**Background**

Workshops that assemble small products lay beads and dots of glue by hand, and the beads vary. An operator that runs several such benches, and repairs its own machines, wants a benchtop three-axis glue dispensing robot that holds its own cartridge. A glue timer and an air regulator already stand on each bench and stay there.

**Goals**

- The needle reaches a field of 300 x 300 mm, with 100 mm of upright travel.
- Speeds are 600 mm/s in both level directions and 250 mm/s upright.
- Work and fixture weigh up to 10 kg, the tool up to 3 kg.
- The needle returns to a taught point within 0.1 mm.
- One person changes a cartridge without tools. The holder must not let go while under pressure.
- A worn drive part is changed within half a shift, with hand tools and a stock part.

**Constraints**

- Volume: 300 machines a year.
- Bench space: 550 mm wide and 750 mm deep, with every moving part at the ends of its travel; cords and hoses may go beyond.
- Mass: under 45 kg, for two people to lift.
- Supply: 230 V, 300 W; air at 6 bar in 6 mm tube.
- Cartridge: 300 ml, 49 mm across, 46.4 mm bore, 215 mm long without its M15 x 1.5 spout, which is 12 mm long.
- The stop button cuts the drives and shuts off the glue without help from software. The tool must not fall then, or when power fails.
- Dripping glue must not reach the guides.

---

**What has to move, and how hard**

The first choice is which body moves. If a bridge travels over a still table, it carries the head and tool (about 10 kg), the beam, its rails and its motor, some 13 kg before legs and covers, and it wants driving at both sides. If the table travels under a fixed bridge, the moving mass is 3.4 kg of table and saddle plus 10 kg of work, about the same, but one belt in the middle drives it and the hoses follow only the head. The price is depth. A 310 mm table that travels 300 mm sweeps 610 mm, and 640 mm with the bumpers pressed home. The bench gives 750 mm, so I take the fixed bridge.

For the drive I compare a screw with a belt. A screw of 10 mm lead has to turn at 3,600 rpm for 600 mm/s, where a stepper has little torque left. A 20-tooth pulley of 3 mm pitch moves 60 mm a turn, so 600 rpm is enough. A NEMA 23 stepper of 1.5 N m then pulls 1.5 / 0.00955 = 157 N at rest, and I count on half, 78 N, at top speed. The motor's shaft allows only 40 N of it, as shown below, which accelerates the loaded table at 40 / 13.4 = 3.0 m/s², or up to speed in about 0.2 s.

Z gets the same size of motor and the same pulley and idler, with a shorter 15 mm belt, so the operator stocks few kinds of drive parts. Slide, valve and rated load weigh 4.2 kg, or 41 N, which leaves 19 N for acceleration of the 60 that its shaft allows. A belt does not hold a load by itself, so this motor has a power-off brake: 2 N m, or 209 N at the belt.

I tension each run to 40 N, so that the slack run stays just taut at the 40 N to which the controller's ramps limit X and Y. Z may pull 60 N, because its load always hangs from the run that leads to the motor and leaves the other run taut. At rest the two runs put 80 N on the motor shaft, 11.5 mm from the motor's face, and near the motor a load pulled toward it comes on top. Scaled to the tip of a 21 mm shaft this is at most (80 + 60) x 11.5 / 21 = 77 N, against 90 N allowed. To get that close, each motor sits in a recess 5 mm deep in the back of its plate. To use the full 78 N, each run would need 80 N, and (160 + 78) x 11.5 / 21 = 130 N is more than almost any stock NEMA 23 takes. The margin is thin: a jammed axis can still pull 157 N, and so put (80 + 157) x 11.5 / 21 = 130 N on the shaft until it is stopped. So the drivers' current must be set down until a stalled motor pulls at most 84 N: (80 + 84) x 11.5 / 21 = 90 N. The tension has to be measured at assembly and the motors' bearings tested.

**A true frame inside a rough shell**

Folded and welded steel could carry the rails itself, but I expect a shell this size to hold only 2 mm either way. So the machine has an aluminium skeleton, and the shell only covers it. At 300 a year, sawn and milled 6061 plate and laser-cut, folded DC01 sheet need no moulds or dies.

The skeleton is a 10 mm base plate with two uprights 20 mm thick and two 10 mm risers. The uprights carry the X beam and the risers the Y bed. Each upright and riser stands on one round dowel and one diamond pin, which takes up 0.15 mm in the spacing of the holes. I expect jig drilling to scatter by up to 0.13 mm, so this needs watching. The shell keeps 3 mm clear at each side. Slotted sleeves are screwed out of the frame until they meet it, so tightening the side screws pulls nothing crooked.

Bed and beam share one section: 100 mm wide, 15 mm thick, with a channel 40 x 8 mm for the belt. Rails lie on both sides of the channel, each pushed against a milled shoulder 1.5 mm high. Y has two 15 mm rails 60 mm apart, X two 12 mm rails 70 mm apart, each pair with four ball blocks. Z has one 15 mm rail with two blocks 44 mm apart. The tool's 41 N, 119 mm ahead of the rail face, loads them with 41 x 119 / 44 = 111 N each, against a static rating of about 5,600 N for this size.

The thin section has its cost. The tool hangs 185 mm ahead of the beam's middle and twists it with about 8 N m. With a torsion constant of (60 x 15³ + 40 x 7³) / 3 = 72,000 mm⁴, leaving out the motor's recess, the needle sinks by about 0.09 mm at mid-travel and 0.05 mm at its ends. The Y bed alone would sag by 0.16 mm under the full table; its steel rails reduce that. Both errors repeat, so teaching each point takes them out, but a new load changes them.

The loaded table hits an end stop with about 2.5 J. Cellular polyurethane bumpers, 16 x 20 mm, stand 2 mm beyond the travel of X and Y and should take that in 11 mm. On Z, harder buffers give 1.5 mm before metal meets metal, with the needle still 2.5 mm above the table.

A folded cover lies over the Y rails. The saddle passes under its skirts and rises on both sides to the table, 2 mm clear of them. Around the deck's opening stands a rim 4 mm high, a bent steel strip that is tacked on and sealed. The saddle's underside is cut 4 mm higher at both sides, so that it passes 2 mm above the rim.

**Keeping the pressure inside the holder**

A cartridge on the frame would need a long glue line, to be purged at every change. On the Z slide it would use up tool load. I put it on the head, which moves only in X, so the glue tube has to follow only the 100 mm of Z.

At 6 bar the plug is pushed up with 0.6 x π/4 x 46.4² = 1,015 N. A turned aluminium tube surrounds the cartridge, with a base screwed in below and a cap screwed on above, so this force stays in the tube and never reaches the post. The plug's O-ring seals in the cartridge's bore, 5.6 mm under its rim. As the cap is unscrewed, the ring leaves the bore and the air escapes with more than three turns still engaged. The brass outlet is captive in the base: pushed up, it lifts the cartridge's rim out to be gripped and unscrewed.

**Wires, hoses and the stop**

Supply, relay, drivers and controller sit on a steel tray that closes the base from below. A drag chain of 28 links, 20 mm each, takes the motor, brake, sensor and solenoid cables to the head. At the left end of X about one straight link remains in its upper run. The air and glue tubes hang free.

The stop button has three closed contacts. One feeds the relay for the drives' 24 V, the Z brake, the solenoid and the glue trigger; the second feeds the drivers' step inputs. The third lies in the lead from the timer's purge key to the solenoid, which comes in with the trigger's cable. All three are wired over the controller's board but need nothing from its processor.

**Putting it together, and taking it apart**

The skeleton is pinned and bolted first and the finished Y axis set on it. The shell is lowered over the uprights, then saddle, cover and table follow. The X axis goes in from above; its two dowels set its height and lift it 0.5 mm off the uprights' shoulders. Beam covers, head, chain, holder and tray come last.

The idler's take-up is too short to lift a belt over a wheel's rim. The belt goes over the pulley first, and the idler, laid in its other end, slides onto its pin and is clipped. For the Y belt, table and cover come off. For X it is worse: the carriage's ribs pass through closed slots in the front cover, so the head has to come off first.

**Against the brief**

- Field and stroke: met, 300 x 300 x 100 mm, the needle 6 to 106 mm above the table.
- Speeds: met by calculation, at 600 rpm for X and Y and 250 rpm for Z; the pull left there at the lower current is to be tested.
- Loads of 10 and 3 kg: met in thrust; the sag above is the weak spot. 10 kg put on after teaching would lower the bed alone by 0.16 x 10 / 13.4 = 0.12 mm; with its rails I expect about 0.09 mm, so close to the 0.1 mm allowed that each load must be taught anew.
- Return within 0.1 mm: to be tested. At 6,400 microsteps a turn one step is 0.0094 mm, but the axes run open loop, without encoders, and a lost step shows only at the next homing.
- Cartridge: it fits, 49 mm in a 50 mm bore. Cartridge change without tools: to be tested with stiff glue. Release under pressure: met in geometry with the air shut off, to be proved at 6 bar. With the air left on, the elbow's 2.5 mm bore can feed more than the cap's 2 mm vent lets out, so the vent must be widened.
- Worn drive parts: belts and wheels are stock parts, met; motors too, if their shafts are rated for at least 90 N at the tip, which not every NEMA 23 is; half a shift, to be tested, with the X belt the slowest.
- Bench: met, 496 mm wide over the screw heads and 640 mm deep over the table's sweep.
- Mass: 38 kg estimated, so met if weighing confirms it.
- Power: 230 V, met. The axes deliver at most 40 x (0.6 + 0.6) + 60 x 0.25 = 63 W; losses are to be measured against 300 W. Air: met, with ports for 6 mm tube and a valve for 4 to 7 bar.
- Stop: the drives and the glue are cut in the circuit, to be tested. With two contacts the timer's purge key would feed the solenoid past the button, so the key's lead runs through the third. The tool is held by 209 N against 41 N, but through the belt; if that breaks, the tool falls. So no hand may work under it: the controller has to end every program with the table fully forward, where the needle stands over its rear edge, and work is changed there. After a stop or power cut the table can stand anywhere, so the slide also needs a lock of its own. X and Y have no brakes and may coast onto their bumpers. The brief asks for no brakes there and the bumpers are sized for the 2.5 J, but how far the loaded table runs on must be measured and stated in the manual, and the buyer asked whether it will do; if not, both need brakes. The stop knob is on the front wall, 35 mm to the side of the table's path; on the deck, with the other buttons, it would be some 85 to 128 mm back from the front edge, beside the moving table.
- Drips: met but for the Y cover's four corners. The X rails lie behind the beam's covers, the Z rail under the hood. The cover takes what falls from above, but its skirts end 12 mm above the deck, so liquid running along the deck could get in without the rim. A puddle of glue that wets the paint, with a surface tension of 0.04 N/m, stands at most √(2 x 0.04 / (1,000 x 9.81)) = 0.0029 m high, or 2.9 mm against the rim's 4 mm. But the skirts stop 16 mm short of the cover's ends, and there its edge lies 0.2 mm inside the rim, so glue that runs off a corner can still get in: the skirts must reach the ends. Elsewhere they hang only 0.3 mm outside the rim; whether drops off them stay out is to be tested.

**Still open**

Release waits for longer skirts on the Y cover, a lock on the Z slide and a wider vent in the cap, all of which the model that follows lacks, for the lower driver current, for the buyer's answer on the run-on, and for the tests named above:

- on the machine: the return to a taught point, the pull at top speed, the stop circuit, the loaded table's run-on, the losses in watts, the weight, the motors' bearings and the drops off the Y cover's skirts;
- in the hand: the cartridge change with stiff glue, the holder at 6 bar and the change of the X belt.

design.py (build123d, millimetres) builds the pieces and their assembly, and ends with product, the parts list, where each made piece names the folder of its shop programs. Its other words: bodies: what moves as one, the first standing still; joins: how the copies of a body hold; joints: a tree, each at 0 in the pose drawn; stops: copies that meet at the end of a range; loops: pins that close a linkage; couples: gears, screws, belts and cables; cables: drawn only; order: each copy with the way it comes from, and how far; show: about six seconds of the product at work; carries: the load of its use; yearly: how many are made in a year; spec: the ratings, loads, sizes and flows of such a product; drives: what moves each axis; tools: tool points with their payload. Part 1 of 4:

FILE: design.py
"""Benchtop glue dispensing robot, 300 x 300 x 100: fixed bridge, moving table, cartridge holder on the head."""
import math
from functools import cache

from build123d import *


def grid(us, vs):
    return [(u, v) for v in vs for u in us]


def pair(half, middle=0):
    return (middle - half, middle + half)


def row(count, pitch, middle=0):
    return [middle + (k - (count - 1) / 2) * pitch for k in range(count)]


# x runs along the rear wall, y from the rear wall toward the operator.
UP, DOWN, FRONT, REAR, RIGHT, LEFT = (0, 0, 1), (0, 0, -1), (0, 1, 0), (0, -1, 0), (1, 0, 0), (-1, 0, 0)

# ---- Threads, holes and fits
PITCH = {3: 0.5, 4: 0.7, 5: 0.8, 6: 1, 8: 1.25}
CLEAR = {3: 3.4, 4: 4.5, 5: 5.5, 6: 6.6, 8: 9}  # ISO 273, medium
COARSE = {3: 3.8, 4: 5.2, 5: 6.4}  # in the covers, and in the shell, which is drilled in a jig after welding
COUNTERBORE = {3: 6.5, 4: 8, 5: 10}
COUNTERSINK = 2.24  # ISO 10642 head, in diameters
CLINCH_HOLE, STANDOFF_HOLE = {3: 4.2, 4: 5.4}, {3: 4.2, 4: 7.1}
DOWEL_D, DOWEL_L, DOWEL_PRESS, DOWEL_SLIP = 5, 16, 4.97, 5.03
DIAMOND_D, DIAMOND_LAND, DIAMOND_W = 4.97, 1, 4  # a diamond pin and its dowel take up 0.15 either way in their distance
LEAD_IN, PLAY, SHELL_PLAY, FINGER = 0.5, 0.1, 0.4, 25  # FINGER: the gap of ISO 13854
SHELL_T, COVER_T, THIN_T, FRONT_T, BRACKET_T, BEND_R = 1.5, 1.2, 1, 2, 2.5, 1.5

# ---- Shell
WIDTH, DEPTH, SKIRT, DECK = 490, 530, 15, 147
COLUMN_W, COLUMN_D, BEAM_LOW, BEAM_TOP = 33, 118, 371, 505
HALF, MIDDLE = WIDTH / 2, DEPTH / 2
INSIDE, OPENING, BEAM_H = HALF - SHELL_T, HALF - COLUMN_W, BEAM_TOP - BEAM_LOW
DECK_SLOTS = ((96, 456), (40, 482))  # the narrow one lays the Y belt's jack screw open from above
RIM, RIM_H, RIM_WAY = (97, 483), 4, 46.5  # around both slots, against liquid on the deck; beyond RIM_WAY the saddle's underside is raised to pass it
SCREW_X = row(3, 232)
SKIRT_SCREW_Z, SKIRT_SCREW_Y = 25, (156, 420)
COLUMN_SCREWS, HARNESS_SCREWS = grid((32, 93), [427]), grid(pair(202), [44])
FLOOR_LIP, FLOOR_SCREW, ROOF_LIP, ROOF_SCREW = 15, 8, 20, 13  # lips behind the beam covers
COVER_SCREWS = grid(SCREW_X, (FLOOR_SCREW, BEAM_H - ROOF_SCREW))
FLOOR_GAP = 102  # way for upright and cables
Y_COVER_W, Y_COVER_L, Y_COVER_POST, Y_SKIRT_H, Y_SKIRT_L, Y_FLAP_H = 102, 490, 33, 20.5, 458, 32
Y_COVER_TOP = DECK - SHELL_T + Y_COVER_POST + COVER_T
Y_COVER_SCREWS = grid(pair(33), pair(237))

# ---- Rear wall, deck and front wall fittings
FAN, FAN_T, FAN_OPENING, FAN_FLANGE, FAN_Z, GUARD_WIRE = 80, 25, 76, 4, 81, 1.5
FAN_SCREWS = grid(pair(35.75), pair(35.75))  # 80 mm fan, 71.5 square
SOCKETS, PANEL_D, STOP_D, PANEL_PLAY = grid(row(3, 40, -120), [54]), 16, 22, 0.3  # GX16 sockets; IEC 60947 buttons
INLET, INLET_CUT, EARTH = (143, 55), (27.4, 31.4), (208, 70)  # IEC 60320 C14
EARTH_IN, EARTH_BOND, STUD_L, STUD_FLANGE, LUG_L, WASHER_T, NUT_H = (190, 42), (180, 92), 12, 0.8, 16, 0.5, 3.2  # welded studs inside the wall
BUTTON_X, RESET_Y, START_Y = -215, 402, 445
BUTTON_PLATE, BUTTON_PLATE_Y = (42, 107), 423.5
STOP = (-210, 80)  # on the front wall, to the side of the table's path
ROCKER, ROCKER_CUT = (190, 80), (19.2, 12.9)  # mains switch
PENDANT, PENDANT_CUT, PENDANT_SCREW = (-150, 80), (19, 11), 12.5  # DE-9 socket behind the wall; the plug's shell enters the cut-out

# ---- Frame
FOOT_H, FRAME_T = 20, 10
FRAME_TOP = FOOT_H + FRAME_T
SHELL_GAP = 3  # at both sides, and twice that in front: the welded shell holds 2 either way
SLEEVE_THREAD, SLEEVE_L, SLEEVE_FLANGE = {4: 6, 5: 8}, 10, 1  # sleeves in the frame, screwed out through the shell's holes until they meet it
FRAME_W, FRAME_D = WIDTH - 2 * (SHELL_T + SHELL_GAP), DEPTH - 2 * (SHELL_T + SHELL_GAP)  # lies against the rear wall
WINDOW, WINDOW_Y = (380, 400), MIDDLE
FEET = grid(pair(205), pair(232, WINDOW_Y))
UPRIGHT_T, UPRIGHT_W, UPRIGHT_Y, UPRIGHT_SEAT = 20, 90, 62, 12
UPRIGHT_X, UPRIGHT_H = FRAME_W / 2 - UPRIGHT_T / 2, BEAM_TOP - SHELL_T - FRAME_TOP
UPRIGHT_BOLTS, UPRIGHT_DOWELS = row(4, 24), pair(24)
UPRIGHT_WINDOW, UPRIGHT_WINDOWS, SEAT_RELIEF = (46, 85), row(3, 100, 190), 8.5
SHOULDER_GAP = 0.5  # under the X beam's raw edge: the shoulders bear the beam only until its dowels place it
RISER_W, RISER_T, RISER_Y, RISER_ARCH = 250, 10, pair(223, MIDDLE), (170, 65)
RISER_H = DECK - SHELL_T - FRAME_TOP
RISER_BOLTS, RISER_DOWELS, DECK_SCREW_X = (-115, -95, 95, 115), pair(105), pair(115)

# ---- Electrics on the tray, which shuts the base from below
TRAY, TRAY_LOW, TRAY_TOP = (410, 430), FOOT_H - SHELL_T, FOOT_H
TRAY_SCREWS = grid(pair(198), row(3, 170, WINDOW_Y)) + grid([0], pair(208, WINDOW_Y))
TRAY_VENT, TRAY_VENTS = (60, 5), grid(row(4, 76), row(4, 10, 438))
SUPPLY, SUPPLY_AT, SUPPLY_SCREWS = (115, 215, 30), (125, 190), grid(pair(25), pair(75))
DRIVER, DRIVERS, DRIVER_SCREW = (118, 76, 34), grid([0], (345, 245, 145)), 56  # Y, X, Z; DM542, slots 112 apart
FILTER = dict(size=(44, 50, 30), at=(150, 390), tabs=row(3, 14))  # neutral, earth, live
RELAY = dict(size=(45, 58, 57), at=(95, 335), tabs=row(4, 10))  # two poles, mirror contact, coil
LIMITER = dict(size=(44, 24, 20), at=(70, 403), tabs=[0])
EAR_SCREW, TRAY_EARTH = 28, (175, 338)
BOARD, BOARD_T, BOARD_AT, BOARD_POST = (100, 170), 1.6, (-130, 240), 8
BOARD_SCREWS = grid(pair(45), row(3, 80))
BOARD_TOP = TRAY_LOW + BOARD_POST + BOARD_T
BOARD_PLUGS = {"power": (28, 76), "relay": (8, 77), "pendant": (-22, 77),
               "y driver": (43, 52), "x driver": (43, 34), "z driver": (43, 16), "y home": (43, -16), "x home": (43, -31), "z home": (43, -46), "solenoid": (43, -62),
               "start": (-43, 46), "reset": (-43, 32), "stop": (-43, 16.75), "mirror": (-43, -28), "brake": (-43, -46),
               "foot": (-30, -77), "spare": (-13, -77), "trigger": (6, -77), "fan": (24, -77)}

# ---- Axes. Their pieces have x along the travel, toward the motor, and z out of the rail face.
TRAVEL, Z_TRAVEL, OVERRUN = 300, 100, 2
REACH, Z_REACH = TRAVEL / 2 + OVERRUN, Z_TRAVEL / 2 + OVERRUN  # from the middle to the stops
TABLE_AT, HEAD_AT, TOOL_AT = 95, 80, 18  # from the middle of each travel
Y_FACE, X_FACE, X_HEIGHT, Z_FACE, Z_HEIGHT = 133, 88, 438, 146, 480
RAIL = {15: dict(high=10, pitch=40), 12: dict(high=8, pitch=25)}  # MGN15 and MGN12 rails
BLOCK = {15: dict(long=42, wide=32, low=4, top=16, thread=4, holes=grid(pair(10), pair(12.5))),  # MGN15C
         12: dict(long=45.4, wide=27, low=3, top=13, thread=3.5, holes=grid(pair(10), pair(10)))}  # MGN12H
RAIL_SINK, CARRIAGE_TOP, HEAD_SINK = 4.5, 24, 3.4
BED_W, BED_T, CHANNEL_W, CHANNEL_D = 100, 15, 40, 8  # section of Y bed and X beam
RAIL_LIP, Z_LIP_W = 1.5, 3  # each rail is pushed against a shoulder that is milled with its seat
Y_BED_END, X_BEAM_END = 235, UPRIGHT_X - UPRIGHT_T / 2 + UPRIGHT_SEAT - 4 * PLAY
Y_RAIL_L, Y_RAILS, Y_RAIL_HOLES, Y_BLOCK_X = 450, pair(30), row(11, RAIL[15]["pitch"]), 35
X_RAIL_L, X_RAILS, X_RAIL_HOLES, X_BLOCK_X = 440, pair(35), row(18, RAIL[12]["pitch"]), 25
Z_RAIL_L, Z_RAILS, Z_RAIL_HOLES, Z_BLOCK_X = 200, [21], row(5, RAIL[15]["pitch"]), 22
Y_BLOCKS, X_BLOCKS, Z_BLOCKS = grid(pair(Y_BLOCK_X), Y_RAILS), grid(pair(X_BLOCK_X), X_RAILS), grid(pair(Z_BLOCK_X), Z_RAILS)
SADDLE_L, CARRIAGE_L, SLIDE_L = 100, 92, 76
# A bumper of 4 cm3 takes the loaded table at full speed, 2.5 J, in 11 mm and with about 0.7 kN
BUMPER_D, BUMPER_L, BUMPER_AT = 16, 20, (5.5, CHANNEL_D + 20)
END_BLOCK, END_SLOPE, Z_END_H, END_SCREWS = (10, 23, 35), 14, 16, grid([0], pair(6.5))
Y_ENDS, X_ENDS = (grid(pair(REACH + (long + END_BLOCK[0]) / 2 + BUMPER_L), [0]) for long in (SADDLE_L, CARRIAGE_L))
# A Z buffer stands out of its block by BUFFER_GIVE; then metal meets metal, with the needle 2.5 over the table
BUFFER_D, BUFFER_L, BUFFER_BORE, BUFFER_GIVE, BUFFER_Z = 10, 10, 12, 1.5, 20
Z_STOP, Z_STOP_SCREWS = (19, 15, 28), grid(pair(5), [0])
Z_STOPS = grid(pair(Z_REACH + BUFFER_GIVE + (SLIDE_L + Z_STOP[0]) / 2), [45])
RISER_AT = [y - MIDDLE for y in RISER_Y]
BED_BOLTS, BED_DOWELS = grid(RISER_AT, pair(43.5)), grid(RISER_AT, Y_RAILS[:1])
BED_SINK = 4.5  # the Y blocks pass over the bed's screw heads as a bumper gives
BEAM_BOLT_X, BEAM_DOWEL_Y = UPRIGHT_X - (UPRIGHT_T - UPRIGHT_SEAT) / 2, 25.5
BEAM_BOLTS, BEAM_DOWELS = grid(pair(BEAM_BOLT_X), X_RAILS), grid(pair(BEAM_BOLT_X), [BEAM_DOWEL_Y])

# ---- Belt drive, the same on all three axes
MOTOR, MOTOR_L, MOTOR_PILOT, MOTOR_FLANGE, SHAFT_D, SHAFT_L, SHAFT_FLAT = 57, 64, 38.1, 5, 8, 21, 0.5  # NEMA 23
MOTOR_SCREWS = grid(pair(23.57), pair(23.57))
MOTOR_FACE, MOTOR_RECESS = -10, 58  # the belt pulls 11.5 from the face: at most 140 N there count as 77 N at the shaft's tip
BRAKE_D, BRAKE_L = 50, 38  # on the Z motor; it holds 209 N without power, and slide, valve and rated load weigh 41
TEETH, BELT_PITCH, BELT_W, BELT_BACK, BELT_GROOVE, BELT_LOW, BELT_PLAY = 20, 3, 15, 1.2, 1.9, -6, 0.5  # HTD 3M, working pull 168 N
WHEEL_D, WHEEL_RIM_D, WHEEL_RIM, IDLER_LIP, PULLEY_SCREW_L = 18.34, 22, 1, 11, 4  # pulley and idler
BELT_MIDDLE, WHEEL_END = BELT_LOW + BELT_W / 2, BELT_W / 2 + BELT_PLAY + WHEEL_RIM
BEARING_BORE, BEARING_D, BEARING_W, BEARING_RING, BEARING_SEAT = 5, 13, 4, 7.6, 12.985  # 695
PIN_FOOT, PIN_HOLE, PIN_COLLAR, PIN_JOURNAL, CLIP_GROOVE, CLIP_T, CLIP_SLOT, PIN_END = 6, 5.97, 7.5, 4.99, 3.2, 0.6, 0.7, 1.7  # DIN 6799 groove
PULLEY_AT, IDLER_AT = (187.5, 0), (-187.5, 0)  # belt of 270 teeth
Z_PULLEY_AT, Z_IDLER_AT, Z_END = grid((76, -86, -122), [-10])  # belt of 128 teeth
KEEL_W, KEEL_L, KEEL_TOP, TAKE_UP = 12, 15, -0.5, 4  # the idler block's keel slides in a slot of the channel's floor
JACK_LUG, JACK_LUG_H, JACK_Z, LOCK_SCREW, LOCK_EAR = (-26.5, -12), 14, CHANNEL_D + BELT_MIDDLE, (-19, 15.5), 6  # from the idler's pin, on that floor
ANCHOR_L, ANCHOR_WALL, ANCHOR_SLOT, ANCHOR_TOP, JAW_T = 24, 6, 4, 16, 2
ANCHOR_SCREWS, JAW_SCREWS = grid(pair(9), [ANCHOR_SLOT + ANCHOR_WALL / 2]), grid(pair(4.5), [BELT_MIDDLE])
ANCHOR_GROOVES = grid(row(ANCHOR_L // BELT_PITCH - 1, BELT_PITCH), [-BELT_PITCH / 10])
SENSOR, SENSOR_SCREWS, SENSOR_TAB = (6, 13.4, 11), grid([-6.5], pair(4)), 2.5
SENSOR_AT, Z_SENSOR_AT, SENSOR_WAY, SENSOR_WAY_D = (-206, -13), (80, -38), (-205, -13), 8.5
FLAG_L, FLAG_W, FLAG_BLADE, FLAG_GAP, FLAG_SCREWS = 42, 11, 10, 7, grid((24, 32), [6.5])

# ---- Table and saddle
TABLE, TABLE_T, TABLE_TOP = 310, 10, 200
TABLE_GRID = grid(row(6, 50), row(6, 50))  # M4 for fixtures
CHEEKS, CHEEK_T = pair(59), 12
SADDLE_TOP = TABLE_TOP - TABLE_T - Y_FACE
TABLE_SCREWS, TABLE_DOWELS = grid(pair(38), CHEEKS), grid([0], CHEEKS)  # a round dowel and a diamond pin

# ---- Head
HEAD_W, HEAD_REAR, HEAD_FRONT, HEAD_TOP, HEAD_FLOOR = 108, 20, 240, 600, 520
HEAD_LOW, HOOD_LOW, HEAD_THROAT, THROAT_R = 350, 396, 125, 15
HEAD_INSIDE, HEAD_D = HEAD_W / 2 - COVER_T, HEAD_FRONT - HEAD_REAR
VENT, VENTS = (94, 3), grid([57], row(7, 9.5, -38))  # from the head's rear top edge, as are the hood's other holes
GLANDS, GLAND_D = grid([35], (-36, -64)), 12
AIR_WAYS, AIR_EXIT, TUBE_HOLE = grid([37], (55, 75)), (37, -18), 10  # one air line leaves by the top, the other by the front
HEAD_SCREWS = grid([Z_FACE - BED_T / 2 - HEAD_REAR], (-110, -210))
LUG, LUG_T = 12, 3  # the right side is a lid, screwed to four lugs
LID_SCREWS = grid([COVER_T + LUG / 2], (-15, -70)) + grid([HEAD_D - COVER_T - LUG / 2], (-40, -185))
CABLE_NOTCH, CABLE_NOTCH_X = (18, 11), 20
RIB_T, X_BLOCK_SINK, RIB_SINK = 10, 4, 5.4
RIB_SCREWS, RIB_DOWELS = grid(pair(37), X_RAILS), grid([-4], X_RAILS)
ARM_T, ARM_X, ARM_Y, ARM_SCREWS = 8, (-30, 9), (12, 130), (-20, 0)  # bears the holder under the hood
Z_PLATE_W, Z_PLATE_BACK = 2 * HEAD_INSIDE, Z_FACE - BED_T
Z_PLATE_ENDS = (Z_END[0] - 7, HEAD_TOP - COVER_T - ARM_T - Z_HEIGHT)
RIB_TOP = Z_PLATE_BACK - X_FACE
SLIDE_SHOULDER, SLIDE_WAIST, SLIDE_LOW, SLIDE_SIDES = 16, -85, -177, (-49, 51.5)
BRACKET_FLANGE, BRACKET_SCREWS, TONGUE_X, TONGUE_Y, GUIDE_SEAT_X = 30, grid(pair(40), [-18]), -6, -32, -26
GUIDE_X, GUIDE_Y, GUIDE_H, GUIDE_SCREWS = (-93, -7), (-3.5, 16), 9, grid(pair(4, -17), [9])  # bright angle beside the chain's upper run
SOLENOID, SOLENOID_AT, SOLENOID_SCREWS, SOLENOID_GRIP = (18, 44, 52), (39, 85), grid([4], pair(17)), 25

# ---- Tool
NEEDLE_Y, NEEDLE_TIP = MIDDLE, 274
VALVE_W, VALVE_GRIP, VALVE_Z, VALVE_SCREW, VALVE_NOSE = 26, 22, 343, 8, -50
VALVE_PORTS, VALVE_INLET, NPT_D = (41, 75), -10, 10.3  # M5 air ports; 1/8 NPT glue port
TOOL_ARM_W, TOOL_ARM_T, TOOL_SCREWS = 50, 15, pair(19)
TOOL_PLATE, TOOL_PLATE_T, TOOL_PLATE_Z = (60, 168), 8, 387  # it overlaps the hood all the way down, so that no finger is sheared
TOOL_ROWS = [VALVE_Z - TOOL_PLATE_Z + 16 * k for k in range(-2, 8)]
TOOL_GRID = grid(pair(VALVE_SCREW), TOOL_ROWS) + grid(pair(3 * VALVE_SCREW), TOOL_ROWS[3::2])
TOOL_FACE = NEEDLE_Y - VALVE_W / 2
TOOL_ARM_L = TOOL_FACE - TOOL_PLATE_T - Z_FACE - CARRIAGE_TOP
TOOL_ARM_Z = Z_HEIGHT + TOOL_AT + SLIDE_LOW + TOOL_ARM_T / 2
ELBOW_H, ELBOW_L, TUBE_D = 15, 19, 6

# ---- Cartridge holder
HOLDER_AT, HOLDER_LOW, HOLDER_L, HOLDER_D, HOLDER_BORE = (17, 32), 673, 218.5, 55, 50
FINE = 1.5  # pitch of the M55, M52, M15 and M12 threads
BASE_THREAD, BASE_RELIEF, BASE_L, BASE_FLANGE, BASE_BOSS_D, BASE_BOSS_L = 52, 49.6, 10, 2, 24, 12.5
CAP_D, CAP_L, CAP_TOP_T, CAP_THREAD_L, CAP_RELIEF, CAP_RELIEF_D, CAP_VENT = 60, 35, 4.5, 11, 4, 55.4, 2
TUBE_THREAD_L = CAP_RELIEF + CAP_THREAD_L + 2 * FINE
# The plug's O-ring seals in the cartridge's bore, 5.6 under the rim, which sinks by 1.8 at 6 bar. It is squeezed 25%, and 12% when the cartridge has swollen to the tube.
# As the cap is unscrewed it comes free, and the air leaves by the vent, with three turns still held
PLUG_D, PLUG_L, PLUG_NOSE, PLUG_GROOVE, PLUG_GROOVE_D, O_RING = 46, 12, 1.5, (-8.7, -3.5), 40.4, (40, 4)
STEM_D, STEM_L, STEM_BORE, STEM_PORT_L, STEM_GROOVE, STEM_CLIP_T, STEM_SLOT = 14.8, 9.5, 15, 6, 12, 1.3, 1.5  # the cap turns on it, so that the air line stays still; DIN 6799 groove
STEM_CLIP_Z = CAP_TOP_T + 2 * PLAY
CARTRIDGE_D, CARTRIDGE_BORE, CARTRIDGE_L, SHOULDER, SPOUT_D, SPOUT_L, SEAL_T = 49, 46.4, 215, 7, 15, 12, 1.6  # 300 ml cartridge; a seal of 2, squeezed by 20%
OUTLET_D, OUTLET_L, OUTLET_BORE, OUTLET_NECK_D, OUTLET_STEP = 14, 47, 6, 15, 19
UNION_L, UNION_PORT = 17, (0, 19, -11)
OUTLET_PORT, OUTLET_PORT_L, OUTLET_FLATS, OUTLET_FLATS_L = 10, 9, 13, 8
CUP_D, CUP_L, CUP_DEPTH, CUP_RELIEF, CUP_RELIEF_D, BASE_BORE = 19, 14, 12, 3.15, 15.4, 19.5  # the outlet's cup screws on the spout
BASE_LIP, BASE_LIP_D = 1.5, 15.5  # keeps the outlet in the holder: pushed up, it lifts the cartridge's rim out to be unscrewed, and the glue line stays shut
CARTRIDGE_LOW = HOLDER_LOW + BASE_L - SHOULDER
HOLDER_TOP = HOLDER_LOW + HOLDER_L
OUTLET_LOW = CARTRIDGE_LOW - SPOUT_L - SEAL_T + CUP_DEPTH - OUTLET_L
POST_X, POST_T, POST_W, POST_H, POST_FOOT, POST_FOOT_T, POST_GUSSET = -40, 10, 32, 205, 31, 8, (10, 12)  # x from the holder's axis
POST_SCREWS, RING_SCREWS = grid([23], pair(9)), grid([0], pair(8))
RING_D, RING_T, RING_LUG, RING_LUG_W, RING_SLIT, PINCH_X = 63, 10, 45, 16, 3, 38

# ---- Drag chain
LINK_PITCH, LINK_H, LINK_W, LINK_WALL, LINK_PIN, LINK_PLAY, LINK_BEND = 20, 13, 22, 1.5, 4, 0.2, 45
# The chain reaches to the middle of the head, so that its upper run keeps a straight link at the left end of X
LINKS, LOWER_LINKS, CHAIN_BEND = 28, 13, (10, 45, 65, 90, 100, 130, 140, 160)  # headings of the links in the bend
CHAIN_START, CHAIN_Y, CHAIN_END_L, CHAIN_SCREWS = (178, 416), -19, 21, grid([15], pair(4))  # the links pass the cover's screw heads by 5
CHAIN_FOOT, CHAIN_FOOT_X, CHAIN_WAY_X, CHAIN_WAY_D = (16, 31, 16), 16, 217, 20


# ======================================================================== Features
def on(way, level, points):
    """Places on the face that looks toward way; a point gives the two other coordinates in their order."""
    k = [abs(c) for c in way].index(1)
    return [Plane((*p[:k], level, *p[k:]), z_dir=way).location for p in points]


def around(centres, pattern, sign=1):
    return [(x + sign * u, y + sign * v) for x, y in centres for u, v in pattern]


def drill(places, d, depth):
    with Locations(*places):
        Hole(d / 2, depth)


def tap(places, d, depth):
    """A blind thread over a core hole three pitches deeper."""
    drill(places, d, depth)
    drill(places, d - PITCH[d], depth + 3 * PITCH[d])


def ream(places, d, depth):
    with Locations(*places):
        CounterSinkHole(d / 2, d / 2 + LEAD_IN, depth, 90)


def counterbore(places, d, sink, depth):
    with Locations(*places):
        CounterBoreHole(CLEAR[d] / 2, COUNTERBORE[d] / 2, sink, depth)


def countersink(places, d, depth):
    with Locations(*places):
        CounterSinkHole(CLEAR[d] / 2, COUNTERSINK * d / 2, depth, 90)


def block(xs, ys, zs, mode=Mode.ADD):
    with Locations((min(xs), min(ys), min(zs))):
        Box(*(abs(b - a) for a, b in (xs, ys, zs)), align=Align.MIN, mode=mode)


def rod(d, z0, z1, points=((0, 0),), mode=Mode.ADD):
    with Locations(*[(x, y, (z0 + z1) / 2) for x, y in points]):
        Cylinder(d / 2, abs(z1 - z0), mode=mode)


def hexagon(flats, z0, z1, mode=Mode.ADD):
    with BuildSketch(Plane.XY.offset(z0)) as sketch:
        RegularPolygon(flats / 2, 6, major_radius=False)
    extrude(sketch.sketch, z1 - z0, mode=mode)


def turned(*profile, mode=Mode.ADD):
    """Revolves (diameter, z) corners about z."""
    with BuildSketch(Plane.XZ) as sketch:
        Polygon(*[(d / 2, z) for d, z in profile], align=None)
    revolve(sketch.sketch, Axis.Z, mode=mode)


def corners_at(sketch, points):
    return [v for v in sketch.vertices() if any(math.dist((v.X, v.Y), tuple(p)[:2]) < 0.01 for p in points)]


def folded(plane, t, *corners):
    """Section of a sheet with square bends; the corners run anticlockwise along its outside."""
    outer = [Vector(p) for p in corners]
    steps = [Vector(0, 0, t).cross((b - a).normalized()) for a, b in zip(outer, outer[1:])]
    inner = [p + a + b for p, a, b in zip(outer, [Vector(), *steps], [*steps, Vector()])]
    with BuildSketch(plane) as sketch:
        Polygon(*outer, *inner[::-1], align=None)
        fillet(corners_at(sketch, outer[1:-1]), max(BEND_R, t) + t)
        fillet(corners_at(sketch, inner[1:-1]), max(BEND_R, t))
    return sketch.sketch


# ======================================================================== Shell and covers
def make_deck():
    with BuildPart() as deck:
        extrude(folded(Plane.YZ, SHELL_T, (DEPTH, SKIRT), (DEPTH, DECK), (SHELL_T, DECK)), INSIDE, both=True)
        with BuildSketch(Plane.XY.offset(DECK)):
            with Locations(*grid(pair(HALF), [0])):
                RectangleRounded(2 * COLUMN_W, 2 * COLUMN_D, BEND_R + SHELL_T)
            with Locations((0, MIDDLE)):
                for slot in DECK_SLOTS:
                    RectangleRounded(*slot, 5)
                with Locations(*Y_COVER_SCREWS):
                    Circle(STANDOFF_HOLE[4] / 2)
            with Locations(*grid(DECK_SCREW_X, RISER_Y), *HARNESS_SCREWS):
                Circle(COARSE[4] / 2)
            with Locations((BUTTON_X, RESET_Y), (BUTTON_X, START_Y)):
                Circle((PANEL_D + PANEL_PLAY) / 2)
        extrude(amount=-SHELL_T, mode=Mode.SUBTRACT)
        with BuildSketch(Plane.XZ.offset(-DEPTH)):  # front wall
            with Locations(ROCKER):
                Rectangle(*ROCKER_CUT)
            with Locations(STOP):
                Circle((STOP_D + PANEL_PLAY) / 2)
            with Locations(PENDANT):
                RectangleRounded(*PENDANT_CUT, 2)
                with Locations(*grid(pair(PENDANT_SCREW), [0])):
                    Circle(CLEAR[3] / 2)
        extrude(amount=SHELL_T, mode=Mode.SUBTRACT)
    return deck.part


def make_deck_rim():
    """A bent strip, closed by one seam."""
    wide, long = RIM
    with BuildPart() as rim:
        with BuildSketch():
            RectangleRounded(wide + 2 * THIN_T, long + 2 * THIN_T, 5 + THIN_T)
            RectangleRounded(wide, long, 5, mode=Mode.SUBTRACT)
        extrude(amount=RIM_H)
    return rim.part


def make_rear_panel():
    with BuildPart() as panel:
        with BuildSketch(Plane.XZ):
            Polygon((-INSIDE, SKIRT), (INSIDE, SKIRT), (INSIDE, BEAM_LOW), (OPENING, BEAM_LOW), (OPENING, DECK), (-OPENING, DECK), (-OPENING, BEAM_LOW), (-INSIDE, BEAM_LOW), align=None)
            with Locations(INLET):
                Rectangle(*INLET_CUT, mode=Mode.SUBTRACT)
        extrude(amount=-SHELL_T)
        drill(on(REAR, 0, [(0, FAN_Z)]), FAN_OPENING, SHELL_T)
        drill(on(REAR, 0, around([(0, FAN_Z)], FAN_SCREWS)), CLEAR[4], SHELL_T)
        drill(on(REAR, 0, grid(SCREW_X, [SKIRT_SCREW_Z])), COARSE[4], SHELL_T)
        drill(on(REAR, 0, SOCKETS), PANEL_D + PANEL_PLAY, SHELL_T)
    return panel.part


def make_side_panel():
    with BuildPart() as side:
        with BuildSketch(Plane.YZ) as panel:
            Polygon((0, SKIRT), (DEPTH, SKIRT), (DEPTH, DECK), (COLUMN_D, DECK), (COLUMN_D, BEAM_TOP), (0, BEAM_TOP), align=None)
            fillet(corners_at(panel, [(DEPTH, DECK)]), BEND_R + SHELL_T)
        extrude(amount=SHELL_T)
        drill(on(LEFT, 0, grid(SKIRT_SCREW_Y, [SKIRT_SCREW_Z])), COARSE[4], SHELL_T)
        drill(on(LEFT, 0, COLUMN_SCREWS), COARSE[5], SHELL_T)
    return side.part


def make_column_liner():
    with BuildPart() as liner:
        extrude(folded(Plane.XY, SHELL_T, (COLUMN_W - SHELL_T, 0), (0, 0), (0, SHELL_T - COLUMN_D)), (BEAM_LOW - DECK + SHELL_T) / 2, both=True)
    return liner.part


def beam_channel(lip, screw):
    reach = COLUMN_D / 2 - COVER_T
    extrude(folded(Plane.YZ, SHELL_T, (-reach, lip), (-reach, 0), (reach, 0), (reach, lip)), INSIDE, both=True)
    drill(on(REAR, -reach, grid(SCREW_X, [screw])) + on(FRONT, reach, grid(SCREW_X, [screw])), CLINCH_HOLE[4], SHELL_T)


def make_beam_floor():
    with BuildPart() as floor:
        beam_channel(FLOOR_LIP, FLOOR_SCREW)
        with BuildSketch():
            with Locations(*grid(pair(HALF), [0])):
                RectangleRounded(2 * (COLUMN_W - SHELL_T), FLOOR_GAP, 3)
        extrude(amount=SHELL_T, mode=Mode.SUBTRACT)
    return floor.part


def make_beam_roof():
    with BuildPart() as roof:
        beam_channel(ROOF_LIP, ROOF_SCREW)
        Box(2 * (INSIDE - 2 * SHELL_PLAY), COLUMN_D, 2 * ROOF_LIP, mode=Mode.INTERSECT)
    return roof.part


def beam_cover(t):
    block(pair(INSIDE - 2 * SHELL_PLAY), (0, t), (SHELL_PLAY, BEAM_H))
    drill(on(REAR, 0, COVER_SCREWS), COARSE[4], t)


def make_rear_cover():
    with BuildPart() as cover:
        beam_cover(COVER_T)
        drill(on(REAR, 0, [(CHAIN_WAY_X, CHAIN_START[1] - BEAM_LOW)]), CHAIN_WAY_D, COVER_T)
    return cover.part


def make_front_cover():
    with BuildPart() as cover:
        beam_cover(FRONT_T)
        with BuildSketch(Plane.XZ):
            with Locations(*around([(0, X_HEIGHT - BEAM_LOW)], grid([0], X_RAILS))):
                SlotOverall(2 * (REACH + FINGER) + CARRIAGE_L, RIB_T + 3)
        extrude(amount=-FRONT_T, mode=Mode.SUBTRACT)
    return cover.part


def make_y_cover():
    w, l = Y_COVER_W / 2, Y_COVER_L / 2
    with BuildPart() as cover:
        extrude(folded(Plane.YZ, COVER_T, (l, -Y_FLAP_H), (l, 0), (-l, 0), (-l, -Y_FLAP_H)), w - BEND_R - COVER_T, both=True)
        extrude(folded(Plane.XZ, COVER_T, (w, -Y_SKIRT_H), (w, 0), (-w, 0), (-w, -Y_SKIRT_H)), Y_SKIRT_L / 2, both=True)
        drill(on(UP, 0, Y_COVER_SCREWS), COARSE[4], COVER_T)
    return cover.part


def make_button_plate():
    with BuildPart() as plate:
        with BuildSketch():
            RectangleRounded(*BUTTON_PLATE, 3)
        extrude(amount=THIN_T)
        drill(on(UP, THIN_T, [(0, y - BUTTON_PLATE_Y) for y in (RESET_Y, START_Y)]), PANEL_D + PANEL_PLAY, THIN_T)
    return plate.part


UNIT_SCREWS = around(DRIVERS, grid(pair(DRIVER_SCREW), [0])) + around([unit["at"] for unit in (FILTER, RELAY, LIMITER)], grid(pair(EAR_SCREW), [0]))


def make_tray():
    with BuildPart() as tray:
        with BuildSketch():
            with Locations((0, WINDOW_Y)):
                RectangleRounded(*TRAY, 8)
            with Locations(*TRAY_VENTS):
                SlotOverall(*TRAY_VENT, mode=Mode.SUBTRACT)
        extrude(amount=SHELL_T)
        drill(on(UP, SHELL_T, TRAY_SCREWS + around([SUPPLY_AT], SUPPLY_SCREWS)), CLEAR[4], SHELL_T)
        drill(on(UP, SHELL_T, UNIT_SCREWS), CLINCH_HOLE[4], SHELL_T)
        drill(on(UP, SHELL_T, around([BOARD_AT], BOARD_SCREWS)), STANDOFF_HOLE[3], SHELL_T)
        drill(on(UP, SHELL_T, [TRAY_EARTH]), 4, SHELL_T)
    return tray.part


POST_AT = (HOLDER_AT[0] + POST_X, HOLDER_AT[1])


def make_head_hood():
    with BuildPart() as hood:
        extrude(folded(Plane.YZ, COVER_T, (HEAD_D, HOOD_LOW - HEAD_TOP), (HEAD_D, 0), (0, 0), (0, HEAD_FLOOR + 1 - HEAD_TOP)), HEAD_INSIDE, both=True)
        drill(on(UP, 0, AIR_WAYS[:1]) + on(FRONT, HEAD_D, [AIR_EXIT]), TUBE_HOLE, COVER_T)
        drill(on(UP, 0, around([POST_AT], POST_SCREWS)), CLEAR[5], COVER_T)
        drill(on(REAR, 0, GLANDS), GLAND_D + PANEL_PLAY, COVER_T)
        with BuildSketch(Plane.XZ):
            with Locations((CABLE_NOTCH_X, HEAD_FLOOR - HEAD_TOP)):
                RectangleRounded(CABLE_NOTCH[0], 2 * CABLE_NOTCH[1], 3)
        extrude(amount=-COVER_T, mode=Mode.SUBTRACT)
    return hood.part


def make_head_side(screws=HEAD_SCREWS, vents=VENTS):
    floor, low, throat = HEAD_FLOOR - HEAD_TOP, HEAD_LOW - HEAD_TOP, HEAD_THROAT - HEAD_REAR
    with BuildPart() as side:
        with BuildSketch(Plane.YZ) as panel:
            Polygon((0, 0), (0, floor), (throat, floor), (throat, low), (HEAD_D, low), (HEAD_D, 0), align=None)
            fillet(corners_at(panel, [(0, 0), (HEAD_D, 0), (throat, low), (HEAD_D, low)]), BEND_R + COVER_T)
            fillet(corners_at(panel, [(throat, floor)]), THROAT_R)
            with Locations(*vents):
                SlotOverall(*VENT, mode=Mode.SUBTRACT)
            with Locations(*screws):
                Circle(COARSE[3] / 2, mode=Mode.SUBTRACT)
        extrude(amount=COVER_T)
    return side.part


def make_head_lid():
    return make_head_side(HEAD_SCREWS + LID_SCREWS, around([(LUG, 0)], VENTS))


CHAIN_HEADINGS = lambda lower: ([0] * lower + list(CHAIN_BEND) + [180] * LINKS)[:LINKS]
CHAIN_PINS = [CHAIN_START]
for heading in map(math.radians, CHAIN_HEADINGS(LOWER_LINKS)):
    CHAIN_PINS.append((CHAIN_PINS[-1][0] - LINK_PITCH * math.cos(heading), CHAIN_PINS[-1][1] + LINK_PITCH * math.sin(heading)))
BRACKET_TOP = CHAIN_PINS[-1][1] - LINK_H / 2
TONGUE_SCREWS = around([(CHAIN_PINS[-1][0] - HEAD_AT, CHAIN_Y)], CHAIN_SCREWS)


def make_chain_bracket():
    """Floor of the head over the beam; its tongue takes the chain."""
    w, back = HEAD_INSIDE - 2 * SHELL_PLAY, Z_PLATE_BACK
    with BuildPart() as bracket:
        extrude(folded(Plane.YZ, BRACKET_T, (back, -BRACKET_FLANGE), (back, 0), (TONGUE_Y, 0)), w, both=True)
        block((-w, GUIDE_SEAT_X), (TONGUE_Y, HEAD_REAR), (-BRACKET_T, 0), Mode.SUBTRACT)
        block((-w, TONGUE_X), (TONGUE_Y, GUIDE_Y[0]), (-BRACKET_T, 0), Mode.SUBTRACT)  # room for the last link to swing
        fillet(bracket.edges().filter_by(Axis.Z).filter_by_position(Axis.Y, TONGUE_Y, HEAD_REAR), 2)
        drill(on(FRONT, back, BRACKET_SCREWS), CLEAR[4], BRACKET_T)
        drill(on(UP, 0, TONGUE_SCREWS + around([SOLENOID_AT], SOLENOID_SCREWS)), CLINCH_HOLE[3], BRACKET_T)
        drill(on(UP, 0, GUIDE_SCREWS), CLEAR[3], BRACKET_T)
    return bracket.part


def make_chain_guide():
    """Keeps the chain's bend off the cover's screws at the left end of X."""
    (left, right), (rear, front) = GUIDE_X, GUIDE_Y
    with BuildPart() as guide:
        extrude(folded(Plane.YZ.offset(left), SHELL_T, (front, 0), (rear, 0), (rear, -GUIDE_H)), right - left, dir=RIGHT)
        drill(on(UP, 0, GUIDE_SCREWS), CLINCH_HOLE[3], SHELL_T)
    return guide.part


def make_chain_foot():
    wide, reach, high = CHAIN_FOOT
    with BuildPart() as foot:
        extrude(folded(Plane.YZ.offset(CHAIN_FOOT_X), BRACKET_T, (0, -high), (0, 0), (-reach, 0)), wide / 2, both=True)
        drill(on(UP, 0, around([(0, CHAIN_Y)], CHAIN_SCREWS)), CLINCH_HOLE[3], BRACKET_T)
    return foot.part


def make_lid_lug():
    with BuildPart() as lug:
        block(pair(LUG / 2), pair(LUG / 2), (0, LUG_T))
        drill(on(UP, LUG_T, [(0, 0)]), 3, LUG_T)
    return lug.part


def make_flag(floor=-CHANNEL_D):
    low = floor + FLAG_GAP - CARRIAGE_TOP
    with BuildPart() as flag:
        extrude(folded(Plane.YZ, THIN_T, (FLAG_W, THIN_T), (-THIN_T / 2, THIN_T), (-THIN_T / 2, low)), FLAG_BLADE / 2, both=True)
        block((0, FLAG_L - FLAG_BLADE / 2), (BEND_R + THIN_T / 2, FLAG_W), (0, THIN_T))
        drill(on(UP, THIN_T, FLAG_SCREWS), CLEAR[3], THIN_T)
    return flag.part


def make_z_flag():
    return make_flag(0)


# ======================================================================== Frame
FRAME_BOLTS = around(grid(pair(UPRIGHT_X), [UPRIGHT_Y]), grid([0], UPRIGHT_BOLTS))
# Each upright and riser is placed by a round dowel and clocked by a diamond pin, whose lands stand across the line between the two.
FRAME_DOWELS, FRAME_DIAMONDS = (grid(pair(UPRIGHT_X), [UPRIGHT_Y + y]) + grid([x], RISER_Y) for x, y in zip(RISER_DOWELS, UPRIGHT_DOWELS))
DIAMOND_TURNS = (90, 90, 0, 0)


def both_sides(half, points):
    return on(LEFT, -half, points) + on(RIGHT, half, points)


def make_frame_plate():
    with BuildPart() as plate:
        with BuildSketch():
            with Locations((0, SHELL_T + FRAME_D / 2)):
                RectangleRounded(FRAME_W, FRAME_D, 5)
            with Locations((0, WINDOW_Y)):
                RectangleRounded(*WINDOW, 15, mode=Mode.SUBTRACT)
        extrude(amount=FRAME_T)
        drill(on(UP, FRAME_T, FRAME_BOLTS), CLEAR[8], FRAME_T)
        ream(on(UP, FRAME_T, FRAME_DOWELS + FRAME_DIAMONDS), DOWEL_PRESS, FRAME_T)
        drill(on(UP, FRAME_T, grid(RISER_BOLTS, RISER_Y)), CLEAR[5], FRAME_T)
        drill(on(UP, FRAME_T, FEET), 8, FRAME_T)
        drill(on(UP, FRAME_T, TRAY_SCREWS), 4, FRAME_T)
        tap(on(REAR, SHELL_T, grid(SCREW_X, [SKIRT_SCREW_Z - FOOT_H])), 4, 8)
        tap(both_sides(FRAME_W / 2, grid(SKIRT_SCREW_Y, [SKIRT_SCREW_Z - FOOT_H])), SLEEVE_THREAD[4], SLEEVE_L)
    return plate.part


SEAT_CORNER = (X_FACE - BED_T - UPRIGHT_Y, X_HEIGHT - BED_W / 2 - SHOULDER_GAP - FRAME_TOP)


def make_left_upright():
    inner, (seat_y, seat_z) = UPRIGHT_T / 2, SEAT_CORNER
    bolt = (UPRIGHT_X - BEAM_BOLT_X, X_HEIGHT - FRAME_TOP)
    with BuildPart() as upright:
        with BuildSketch(Plane.YZ):
            Rectangle(UPRIGHT_W, UPRIGHT_H, align=(Align.CENTER, Align.MIN))
            with Locations(*grid([0], UPRIGHT_WINDOWS)):
                RectangleRounded(*UPRIGHT_WINDOW, 12, mode=Mode.SUBTRACT)
        extrude(amount=inner, both=True)
        block((inner - UPRIGHT_SEAT, inner), (seat_y, UPRIGHT_W), (seat_z, UPRIGHT_H), Mode.SUBTRACT)  # seat of the X beam
        drill(on(RIGHT, inner, [SEAT_CORNER]), SEAT_RELIEF, UPRIGHT_SEAT)
        tap(on(FRONT, seat_y, around([bolt], grid([0], X_RAILS))), 6, 12)
        ream(on(FRONT, seat_y, around([bolt], [(0, BEAM_DOWEL_Y)])), DOWEL_PRESS, 10)
        drill(on(LEFT, -inner, around([(-UPRIGHT_Y, -FRAME_TOP)], COLUMN_SCREWS)), SLEEVE_THREAD[5], UPRIGHT_T)
        tap(on(DOWN, 0, grid([0], UPRIGHT_BOLTS)), 8, 18)
        ream(on(DOWN, 0, grid([0], UPRIGHT_DOWELS)), DOWEL_SLIP, 10)
    return upright.part


def make_right_upright():
    left = make_left_upright()
    with BuildPart() as upright:
        mirror(left, Plane.YZ)
    return upright.part


def make_riser():
    seat = Y_FACE - BED_T - FRAME_TOP
    with BuildPart() as riser:
        with BuildSketch():
            Rectangle(RISER_W, RISER_H, align=(Align.CENTER, Align.MIN))
            RectangleRounded(RISER_ARCH[0], 2 * RISER_ARCH[1], 15, mode=Mode.SUBTRACT)  # way for air and cables
            with Locations((0, RISER_H)):
                RectangleRounded(BED_W + 15, 2 * (RISER_H - seat), 7, mode=Mode.SUBTRACT)
        extrude(amount=RISER_T / 2, both=True)
        tap(on(REAR, 0, grid(RISER_BOLTS, [0])) + on(FRONT, seat, [(v, 0) for _, v in BED_BOLTS[::2]]), 5, 12)
        tap(on(FRONT, RISER_H, grid(DECK_SCREW_X, [0])), 4, 8)
        ream(on(REAR, 0, grid(RISER_DOWELS, [0])), DOWEL_SLIP, 10)
        ream(on(FRONT, seat, [(-BED_DOWELS[0][1], 0)]), DOWEL_PRESS, 10)
    return riser.part


# ======================================================================== Axes
def drive_seats(pulley, idler, end_blocks):
    """What each axis plate has for its motor, idler block and end blocks."""
    web = BED_T - CHANNEL_D
    ream(on(DOWN, MOTOR_FACE, [pulley]), MOTOR_PILOT + PLAY, -MOTOR_FACE)  # NEMA 23 pilot
    drill(on(UP, 0, around([pulley], MOTOR_SCREWS)), 4, BED_T)
    with BuildSketch() as slot:
        with Locations(*around([idler], [(-KEEL_L / 2, 0)])):
            SlotCenterToCenter(KEEL_L + TAKE_UP, KEEL_W + PLAY)
    extrude(slot.sketch, -BED_T, mode=Mode.SUBTRACT)
    drill(on(UP, -CHANNEL_D, around([idler], [LOCK_SCREW])), 4, web)
    countersink(on(DOWN, -BED_T, around(end_blocks, END_SCREWS)), 5, web)


def bed(end, seats, rail_holes, end_blocks):
    """seats: the width between the two rails' shoulders."""
    recess = pair(MOTOR_RECESS / 2, PULLEY_AT[0])
    over_motor = [(x, y) for x, y in rail_holes if recess[0] < x < recess[1]]
    block(pair(end), pair(BED_W / 2), (-BED_T, RAIL_LIP))
    block(pair(end), pair(seats / 2), (0, RAIL_LIP), Mode.SUBTRACT)
    block(pair(end), pair(CHANNEL_W / 2), (-CHANNEL_D, 0), Mode.SUBTRACT)
    block(recess, pair(BED_W / 2), (-BED_T, MOTOR_FACE), Mode.SUBTRACT)
    tap(on(UP, 0, [hole for hole in rail_holes if hole not in over_motor]), 3, 8)
    drill(on(UP, 0, over_motor + around([SENSOR_AT], SENSOR_SCREWS)), 3, BED_T)
    drive_seats(PULLEY_AT, IDLER_AT, end_blocks)
    drill(on(UP, 0, [SENSOR_WAY]), SENSOR_WAY_D, BED_T)


Y_SEATS, X_SEATS, Z_LIP = 2 * Y_RAILS[1] + 15, 2 * X_RAILS[1] + 12, Z_RAILS[0] + 15 / 2


def make_y_bed():
    with BuildPart() as plate:
        bed(Y_BED_END, Y_SEATS, grid(Y_RAIL_HOLES, Y_RAILS), Y_ENDS)
        counterbore(on(UP, RAIL_LIP, BED_BOLTS), 5, BED_SINK, BED_T + RAIL_LIP)
        ream(on(DOWN, -BED_T, BED_DOWELS), DOWEL_SLIP, BED_T)
    return plate.part


def make_x_beam():
    with BuildPart() as plate:
        bed(X_BEAM_END, X_SEATS, grid(X_RAIL_HOLES, X_RAILS), X_ENDS)
        drill(on(UP, 0, BEAM_BOLTS), CLEAR[6], BED_T)
        ream(on(UP, 0, BEAM_DOWELS), DOWEL_SLIP, BED_T)
    return plate.part


def make_end_block():
    """Bears a bumper, and at the idler's end the jack screw; the flag passes over its slope as the bumper gives."""
    long, wide, high = END_BLOCK
    with BuildPart() as end:
        block(pair(long / 2), pair(wide / 2), (0, high))
        chamfer(end.edges().filter_by(Axis.X).group_by(Axis.Z)[-1].sort_by(Axis.Y)[0], END_SLOPE)
        drill(on(RIGHT, long / 2, [BUMPER_AT]), 4, long)
        drill(on(RIGHT, long / 2, [(0, JACK_Z)]), CLEAR[4], long)
        tap(on(DOWN, 0, END_SCREWS), 5, 15)
    return end.part


def make_z_end_block():
    long, wide, _ = END_BLOCK
    with BuildPart() as end:
        block(pair(long / 2), pair(wide / 2), (0, Z_END_H))
        drill(on(RIGHT, long / 2, [(0, JACK_Z)]), CLEAR[4], long)
        drill(on(DOWN, 0, END_SCREWS), 5, Z_END_H)
    return end.part


def make_z_stop():
    long, wide, high = Z_STOP
    with BuildPart() as stop:
        block(pair(long / 2), pair(wide / 2), (0, high))
        with Locations(*on(RIGHT, long / 2, [(0, BUFFER_Z)])):
            CounterBoreHole(2, BUFFER_BORE / 2, BUFFER_L - BUFFER_GIVE, long)
        tap(on(DOWN, 0, Z_STOP_SCREWS), 4, 8)
    return stop.part

def make_idler_block():
    """The jack screw draws it back in the belt's own line; the lock screw then clamps it."""
    with BuildPart() as tensioner:
        with BuildSketch():
            with Locations((-KEEL_L / 2, 0)):
                SlotCenterToCenter(KEEL_L, KEEL_W)
        extrude(amount=CHANNEL_D - BED_T)
        block((JACK_LUG[1], KEEL_W), pair(KEEL_W), (KEEL_TOP, 0), Mode.SUBTRACT)
        block(JACK_LUG, pair(KEEL_W / 2), (0, JACK_LUG_H))
        block(JACK_LUG, (0, CHANNEL_W / 2 - LEAD_IN), (0, LOCK_EAR))  # the guide blocks pass over this ear and its screw
        with BuildSketch():
            with Locations(LOCK_SCREW):
                SlotCenterToCenter(TAKE_UP, CLEAR[4])
        extrude(amount=LOCK_EAR, mode=Mode.SUBTRACT)
        ream(on(UP, KEEL_TOP, [(0, 0)]), PIN_HOLE, BED_T)
        drill(on(LEFT, JACK_LUG[0], [(0, JACK_Z)]), 4, JACK_LUG[1] - JACK_LUG[0])
    return tensioner.part


MAIN_ANCHOR, Z_ANCHOR = (0, WHEEL_D / 2), ((Z_PULLEY_AT[0] + Z_IDLER_AT[0]) / 2, Z_PULLEY_AT[1] - WHEEL_D / 2)
MAIN_FLAG, Z_FLAG = (SENSOR_AT[0] + TRAVEL / 2, SENSOR_AT[1]), (Z_SENSOR_AT[0] - Z_TRAVEL / 2, Z_SENSOR_AT[1])


def carriage_holes(size, blocks, sink, anchor, flag, sign=1):
    thick = CARRIAGE_TOP - BLOCK[size]["top"]
    counterbore(on(UP, CARRIAGE_TOP, around(blocks, BLOCK[size]["holes"])), 3, sink, thick)
    counterbore(on(UP, CARRIAGE_TOP, around([anchor], ANCHOR_SCREWS, sign)), 3, HEAD_SINK, thick)
    drill(on(UP, CARRIAGE_TOP, around([flag], FLAG_SCREWS, sign)), 3, thick)


def make_saddle():
    with BuildPart() as saddle:
        block(pair(SADDLE_L / 2), CHEEKS, (BLOCK[15]["top"], CARRIAGE_TOP))
        with BuildSketch(Plane.XY.offset(BLOCK[15]["top"])):
            with Locations(*grid([0], CHEEKS)):
                Rectangle(SADDLE_L, CHEEK_T)
        extrude(amount=SADDLE_TOP - BLOCK[15]["top"])
        for side in (-1, 1):  # way over the deck's rim
            block(pair(SADDLE_L / 2), (side * RIM_WAY, side * BED_W), (BLOCK[15]["top"], BLOCK[15]["top"] + RIM_H), Mode.SUBTRACT)
        carriage_holes(15, Y_BLOCKS, HEAD_SINK, MAIN_ANCHOR, MAIN_FLAG)
        tap(on(UP, SADDLE_TOP, TABLE_SCREWS), 5, 12)
        ream(on(UP, SADDLE_TOP, TABLE_DOWELS), DOWEL_PRESS, 10)
    return saddle.part


def make_table():
    with BuildPart() as table:
        with BuildSketch():
            RectangleRounded(TABLE, TABLE, 3)
        extrude(amount=TABLE_T)
        countersink(on(UP, TABLE_T, TABLE_SCREWS), 5, TABLE_T)
        ream(on(DOWN, 0, TABLE_DOWELS), DOWEL_SLIP, TABLE_T)
        drill(on(UP, TABLE_T, TABLE_GRID), 4, TABLE_T)
    return table.part


def make_x_carriage():
    with BuildPart() as carriage:
        block(pair(CARRIAGE_L / 2), pair(BED_W / 2), (BLOCK[12]["top"], CARRIAGE_TOP))
        with BuildSketch(Plane.XY.offset(CARRIAGE_TOP)):  # ribs that pass the front cover
            with Locations(*grid([0], X_RAILS)):
                Rectangle(CARRIAGE_L, RIB_T)
        extrude(amount=RIB_TOP - CARRIAGE_TOP)
        with BuildSketch(Plane.XY.offset(ANCHOR_TOP)):  # pocket that lines up the belt anchor
            with Locations((0, MAIN_ANCHOR[1] + ANCHOR_SLOT / 2)):
                RectangleRounded(ANCHOR_L + 8, ANCHOR_SLOT + 2 * (ANCHOR_WALL + PLAY), 3.5)
        extrude(amount=BLOCK[12]["top"] - ANCHOR_TOP, mode=Mode.SUBTRACT)
        carriage_holes(12, X_BLOCKS, X_BLOCK_SINK, MAIN_ANCHOR, MAIN_FLAG)
        tap(on(UP, RIB_TOP, RIB_SCREWS), 5, 13)
        ream(on(UP, RIB_TOP, RIB_DOWELS), DOWEL_PRESS, 10)
    return carriage.part


def from_carriage(points):
    """Points of the X carriage, as they lie on the Z plate."""
    return [(v + X_HEIGHT - Z_HEIGHT, -u) for u, v in points]


def make_z_plate():
    (low, top), w, (pulley, line) = Z_PLATE_ENDS, Z_PLATE_W / 2, Z_PULLEY_AT
    with BuildPart() as plate:
        block(Z_PLATE_ENDS, pair(w), (-BED_T, 0))
        block(Z_PLATE_ENDS, (Z_LIP, Z_LIP + Z_LIP_W), (0, RAIL_LIP))
        with BuildSketch():
            with Locations((low, line)):
                RectangleRounded(2 * (pulley - low), CHANNEL_W, 8)
        extrude(amount=-CHANNEL_D, mode=Mode.SUBTRACT)
        block((pulley - MOTOR_RECESS / 2, top), pair(w), (-BED_T, MOTOR_FACE), Mode.SUBTRACT)
        drive_seats(Z_PULLEY_AT, Z_IDLER_AT, [Z_END])
        tap(on(UP, 0, grid(Z_RAIL_HOLES[:-1], Z_RAILS)), 3, 8)
        drill(on(UP, 0, grid(Z_RAIL_HOLES[-1:], Z_RAILS) + around([Z_SENSOR_AT], SENSOR_SCREWS, -1)), 3, BED_T)
        tap(on(DOWN, -BED_T, [(BRACKET_TOP + z - Z_HEIGHT, x) for x, z in BRACKET_SCREWS]), 4, 8)
        counterbore(on(DOWN, -BED_T, around(Z_STOPS, Z_STOP_SCREWS)), 4, BED_T + MOTOR_FACE, BED_T)
        counterbore(on(UP, 0, from_carriage(RIB_SCREWS)), 5, RIB_SINK, BED_T)
        ream(on(DOWN, -BED_T, from_carriage(RIB_DOWELS)), DOWEL_SLIP, BED_T)
        edge = [(HEAD_TOP + z - Z_HEIGHT, -BED_T / 2) for _, z in HEAD_SCREWS]
        tap(on(REAR, -w, edge) + on(FRONT, w, edge), 3, 6)
        tap(on(RIGHT, top, grid(ARM_SCREWS, [MOTOR_FACE / 2])), 5, 10)
    return plate.part


def make_z_slide():
    """Its wing beside the rail meets the two stops."""
    (a, b), (low, top), neck, thick = SLIDE_SIDES, pair(SLIDE_L / 2), TOOL_ARM_W / 2, CARRIAGE_TOP - BLOCK[15]["top"]
    with BuildPart() as slide:
        with BuildSketch(Plane.XY.offset(CARRIAGE_TOP)) as outline:
            Polygon((SLIDE_LOW, -neck), (SLIDE_WAIST, -neck), (SLIDE_WAIST, a), (SLIDE_SHOULDER, a), (SLIDE_SHOULDER, 0), (top, 0),
                    (top, b), (low, b), (low, neck), (SLIDE_LOW, neck), align=None)
            fillet(corners_at(outline, [(SLIDE_WAIST, -neck), (low, neck), (SLIDE_SHOULDER, 0)]), 7)
        extrude(amount=-thick)
        carriage_holes(15, Z_BLOCKS, HEAD_SINK, Z_ANCHOR, Z_FLAG, -1)
        drill(on(UP, CARRIAGE_TOP, grid([SLIDE_LOW + TOOL_ARM_T / 2], TOOL_SCREWS)), CLEAR[5], thick)
    return slide.part


def make_tool_arm():
    with BuildPart() as arm:
        with BuildSketch():
            Rectangle(TOOL_ARM_W, TOOL_ARM_L, align=(Align.CENTER, Align.MIN))
        extrude(amount=TOOL_ARM_T / 2, both=True)
        tap(on(REAR, 0, grid(TOOL_SCREWS, [0])) + on(FRONT, TOOL_ARM_L, grid(TOOL_SCREWS, [0])), 5, 14)
    return arm.part


def make_tool_plate():
    with BuildPart() as plate:
        with BuildSketch():
            RectangleRounded(*TOOL_PLATE, 4)
        extrude(amount=-TOOL_PLATE_T)
        drill(on(UP, 0, TOOL_GRID), 4, TOOL_PLATE_T)
        countersink(on(UP, 0, grid(TOOL_SCREWS, [TOOL_ARM_Z - TOOL_PLATE_Z])), 5, TOOL_PLATE_T)
    return plate.part


def make_belt_anchor():
    """Straddles the belt: set screws press the jaw on its back, and its teeth into the grooves."""
    deep = BELT_W + BELT_PLAY
    with BuildPart() as anchor:
        block(pair(ANCHOR_L / 2), (-ANCHOR_WALL, ANCHOR_SLOT + ANCHOR_WALL), (BELT_LOW, ANCHOR_TOP))
        drill(on(DOWN, BELT_LOW, ANCHOR_GROOVES), BELT_GROOVE, deep)
        block(pair(ANCHOR_L / 2), (0, ANCHOR_SLOT), (BELT_LOW, BELT_LOW + deep), Mode.SUBTRACT)
        tap(on(UP, ANCHOR_TOP, ANCHOR_SCREWS), 3, 7)
        drill(on(FRONT, ANCHOR_SLOT + ANCHOR_WALL, JAW_SCREWS), 3, ANCHOR_WALL)
    return anchor.part


def make_belt_jaw():
    with BuildPart() as jaw:
        with BuildSketch():
            RectangleRounded(ANCHOR_L, BELT_W, 1)
        extrude(amount=JAW_T)
    return jaw.part


PIN_SEAT = KEEL_TOP - CHANNEL_D - BELT_MIDDLE


def make_idler_pin():
    low, end = LEAD_IN - BED_T - BELT_MIDDLE, WHEEL_END
    with BuildPart() as pin:
        turned((0, low), (PIN_FOOT, low), (PIN_FOOT, PIN_SEAT), (PIN_COLLAR, PIN_SEAT), (PIN_COLLAR, -end), (PIN_JOURNAL, -end), (PIN_JOURNAL, end + PIN_END), (0, end + PIN_END))
        chamfer([pin.edges().filter_by(GeomType.CIRCLE).sort_by(Axis.Z)[k] for k in (0, -1)], LEAD_IN)
        turned((CLIP_GROOVE, end), (PIN_COLLAR, end), (PIN_COLLAR, end + CLIP_SLOT), (CLIP_GROOVE, end + CLIP_SLOT), mode=Mode.SUBTRACT)
    return pin.part


def make_motion_board():
    with BuildPart() as board:
        with BuildSketch():
            Rectangle(*BOARD)
        extrude(amount=BOARD_T)
        drill(on(UP, BOARD_T, BOARD_SCREWS), 3.2, BOARD_T)
    return board.part


# ======================================================================== Cartridge holder
ARM_SCREW_Y = Z_FACE + MOTOR_FACE / 2 - HEAD_REAR


def make_holder_arm():
    with BuildPart() as arm:
        block(ARM_X, ARM_Y, (-ARM_T, 0))
        fillet(arm.edges().filter_by(Axis.Z), 3)
        countersink(on(UP, 0, grid(ARM_SCREWS, [ARM_SCREW_Y])), 5, ARM_T)
        drill(on(UP, 0, around([POST_AT], POST_SCREWS)), 5, ARM_T)
    return arm.part
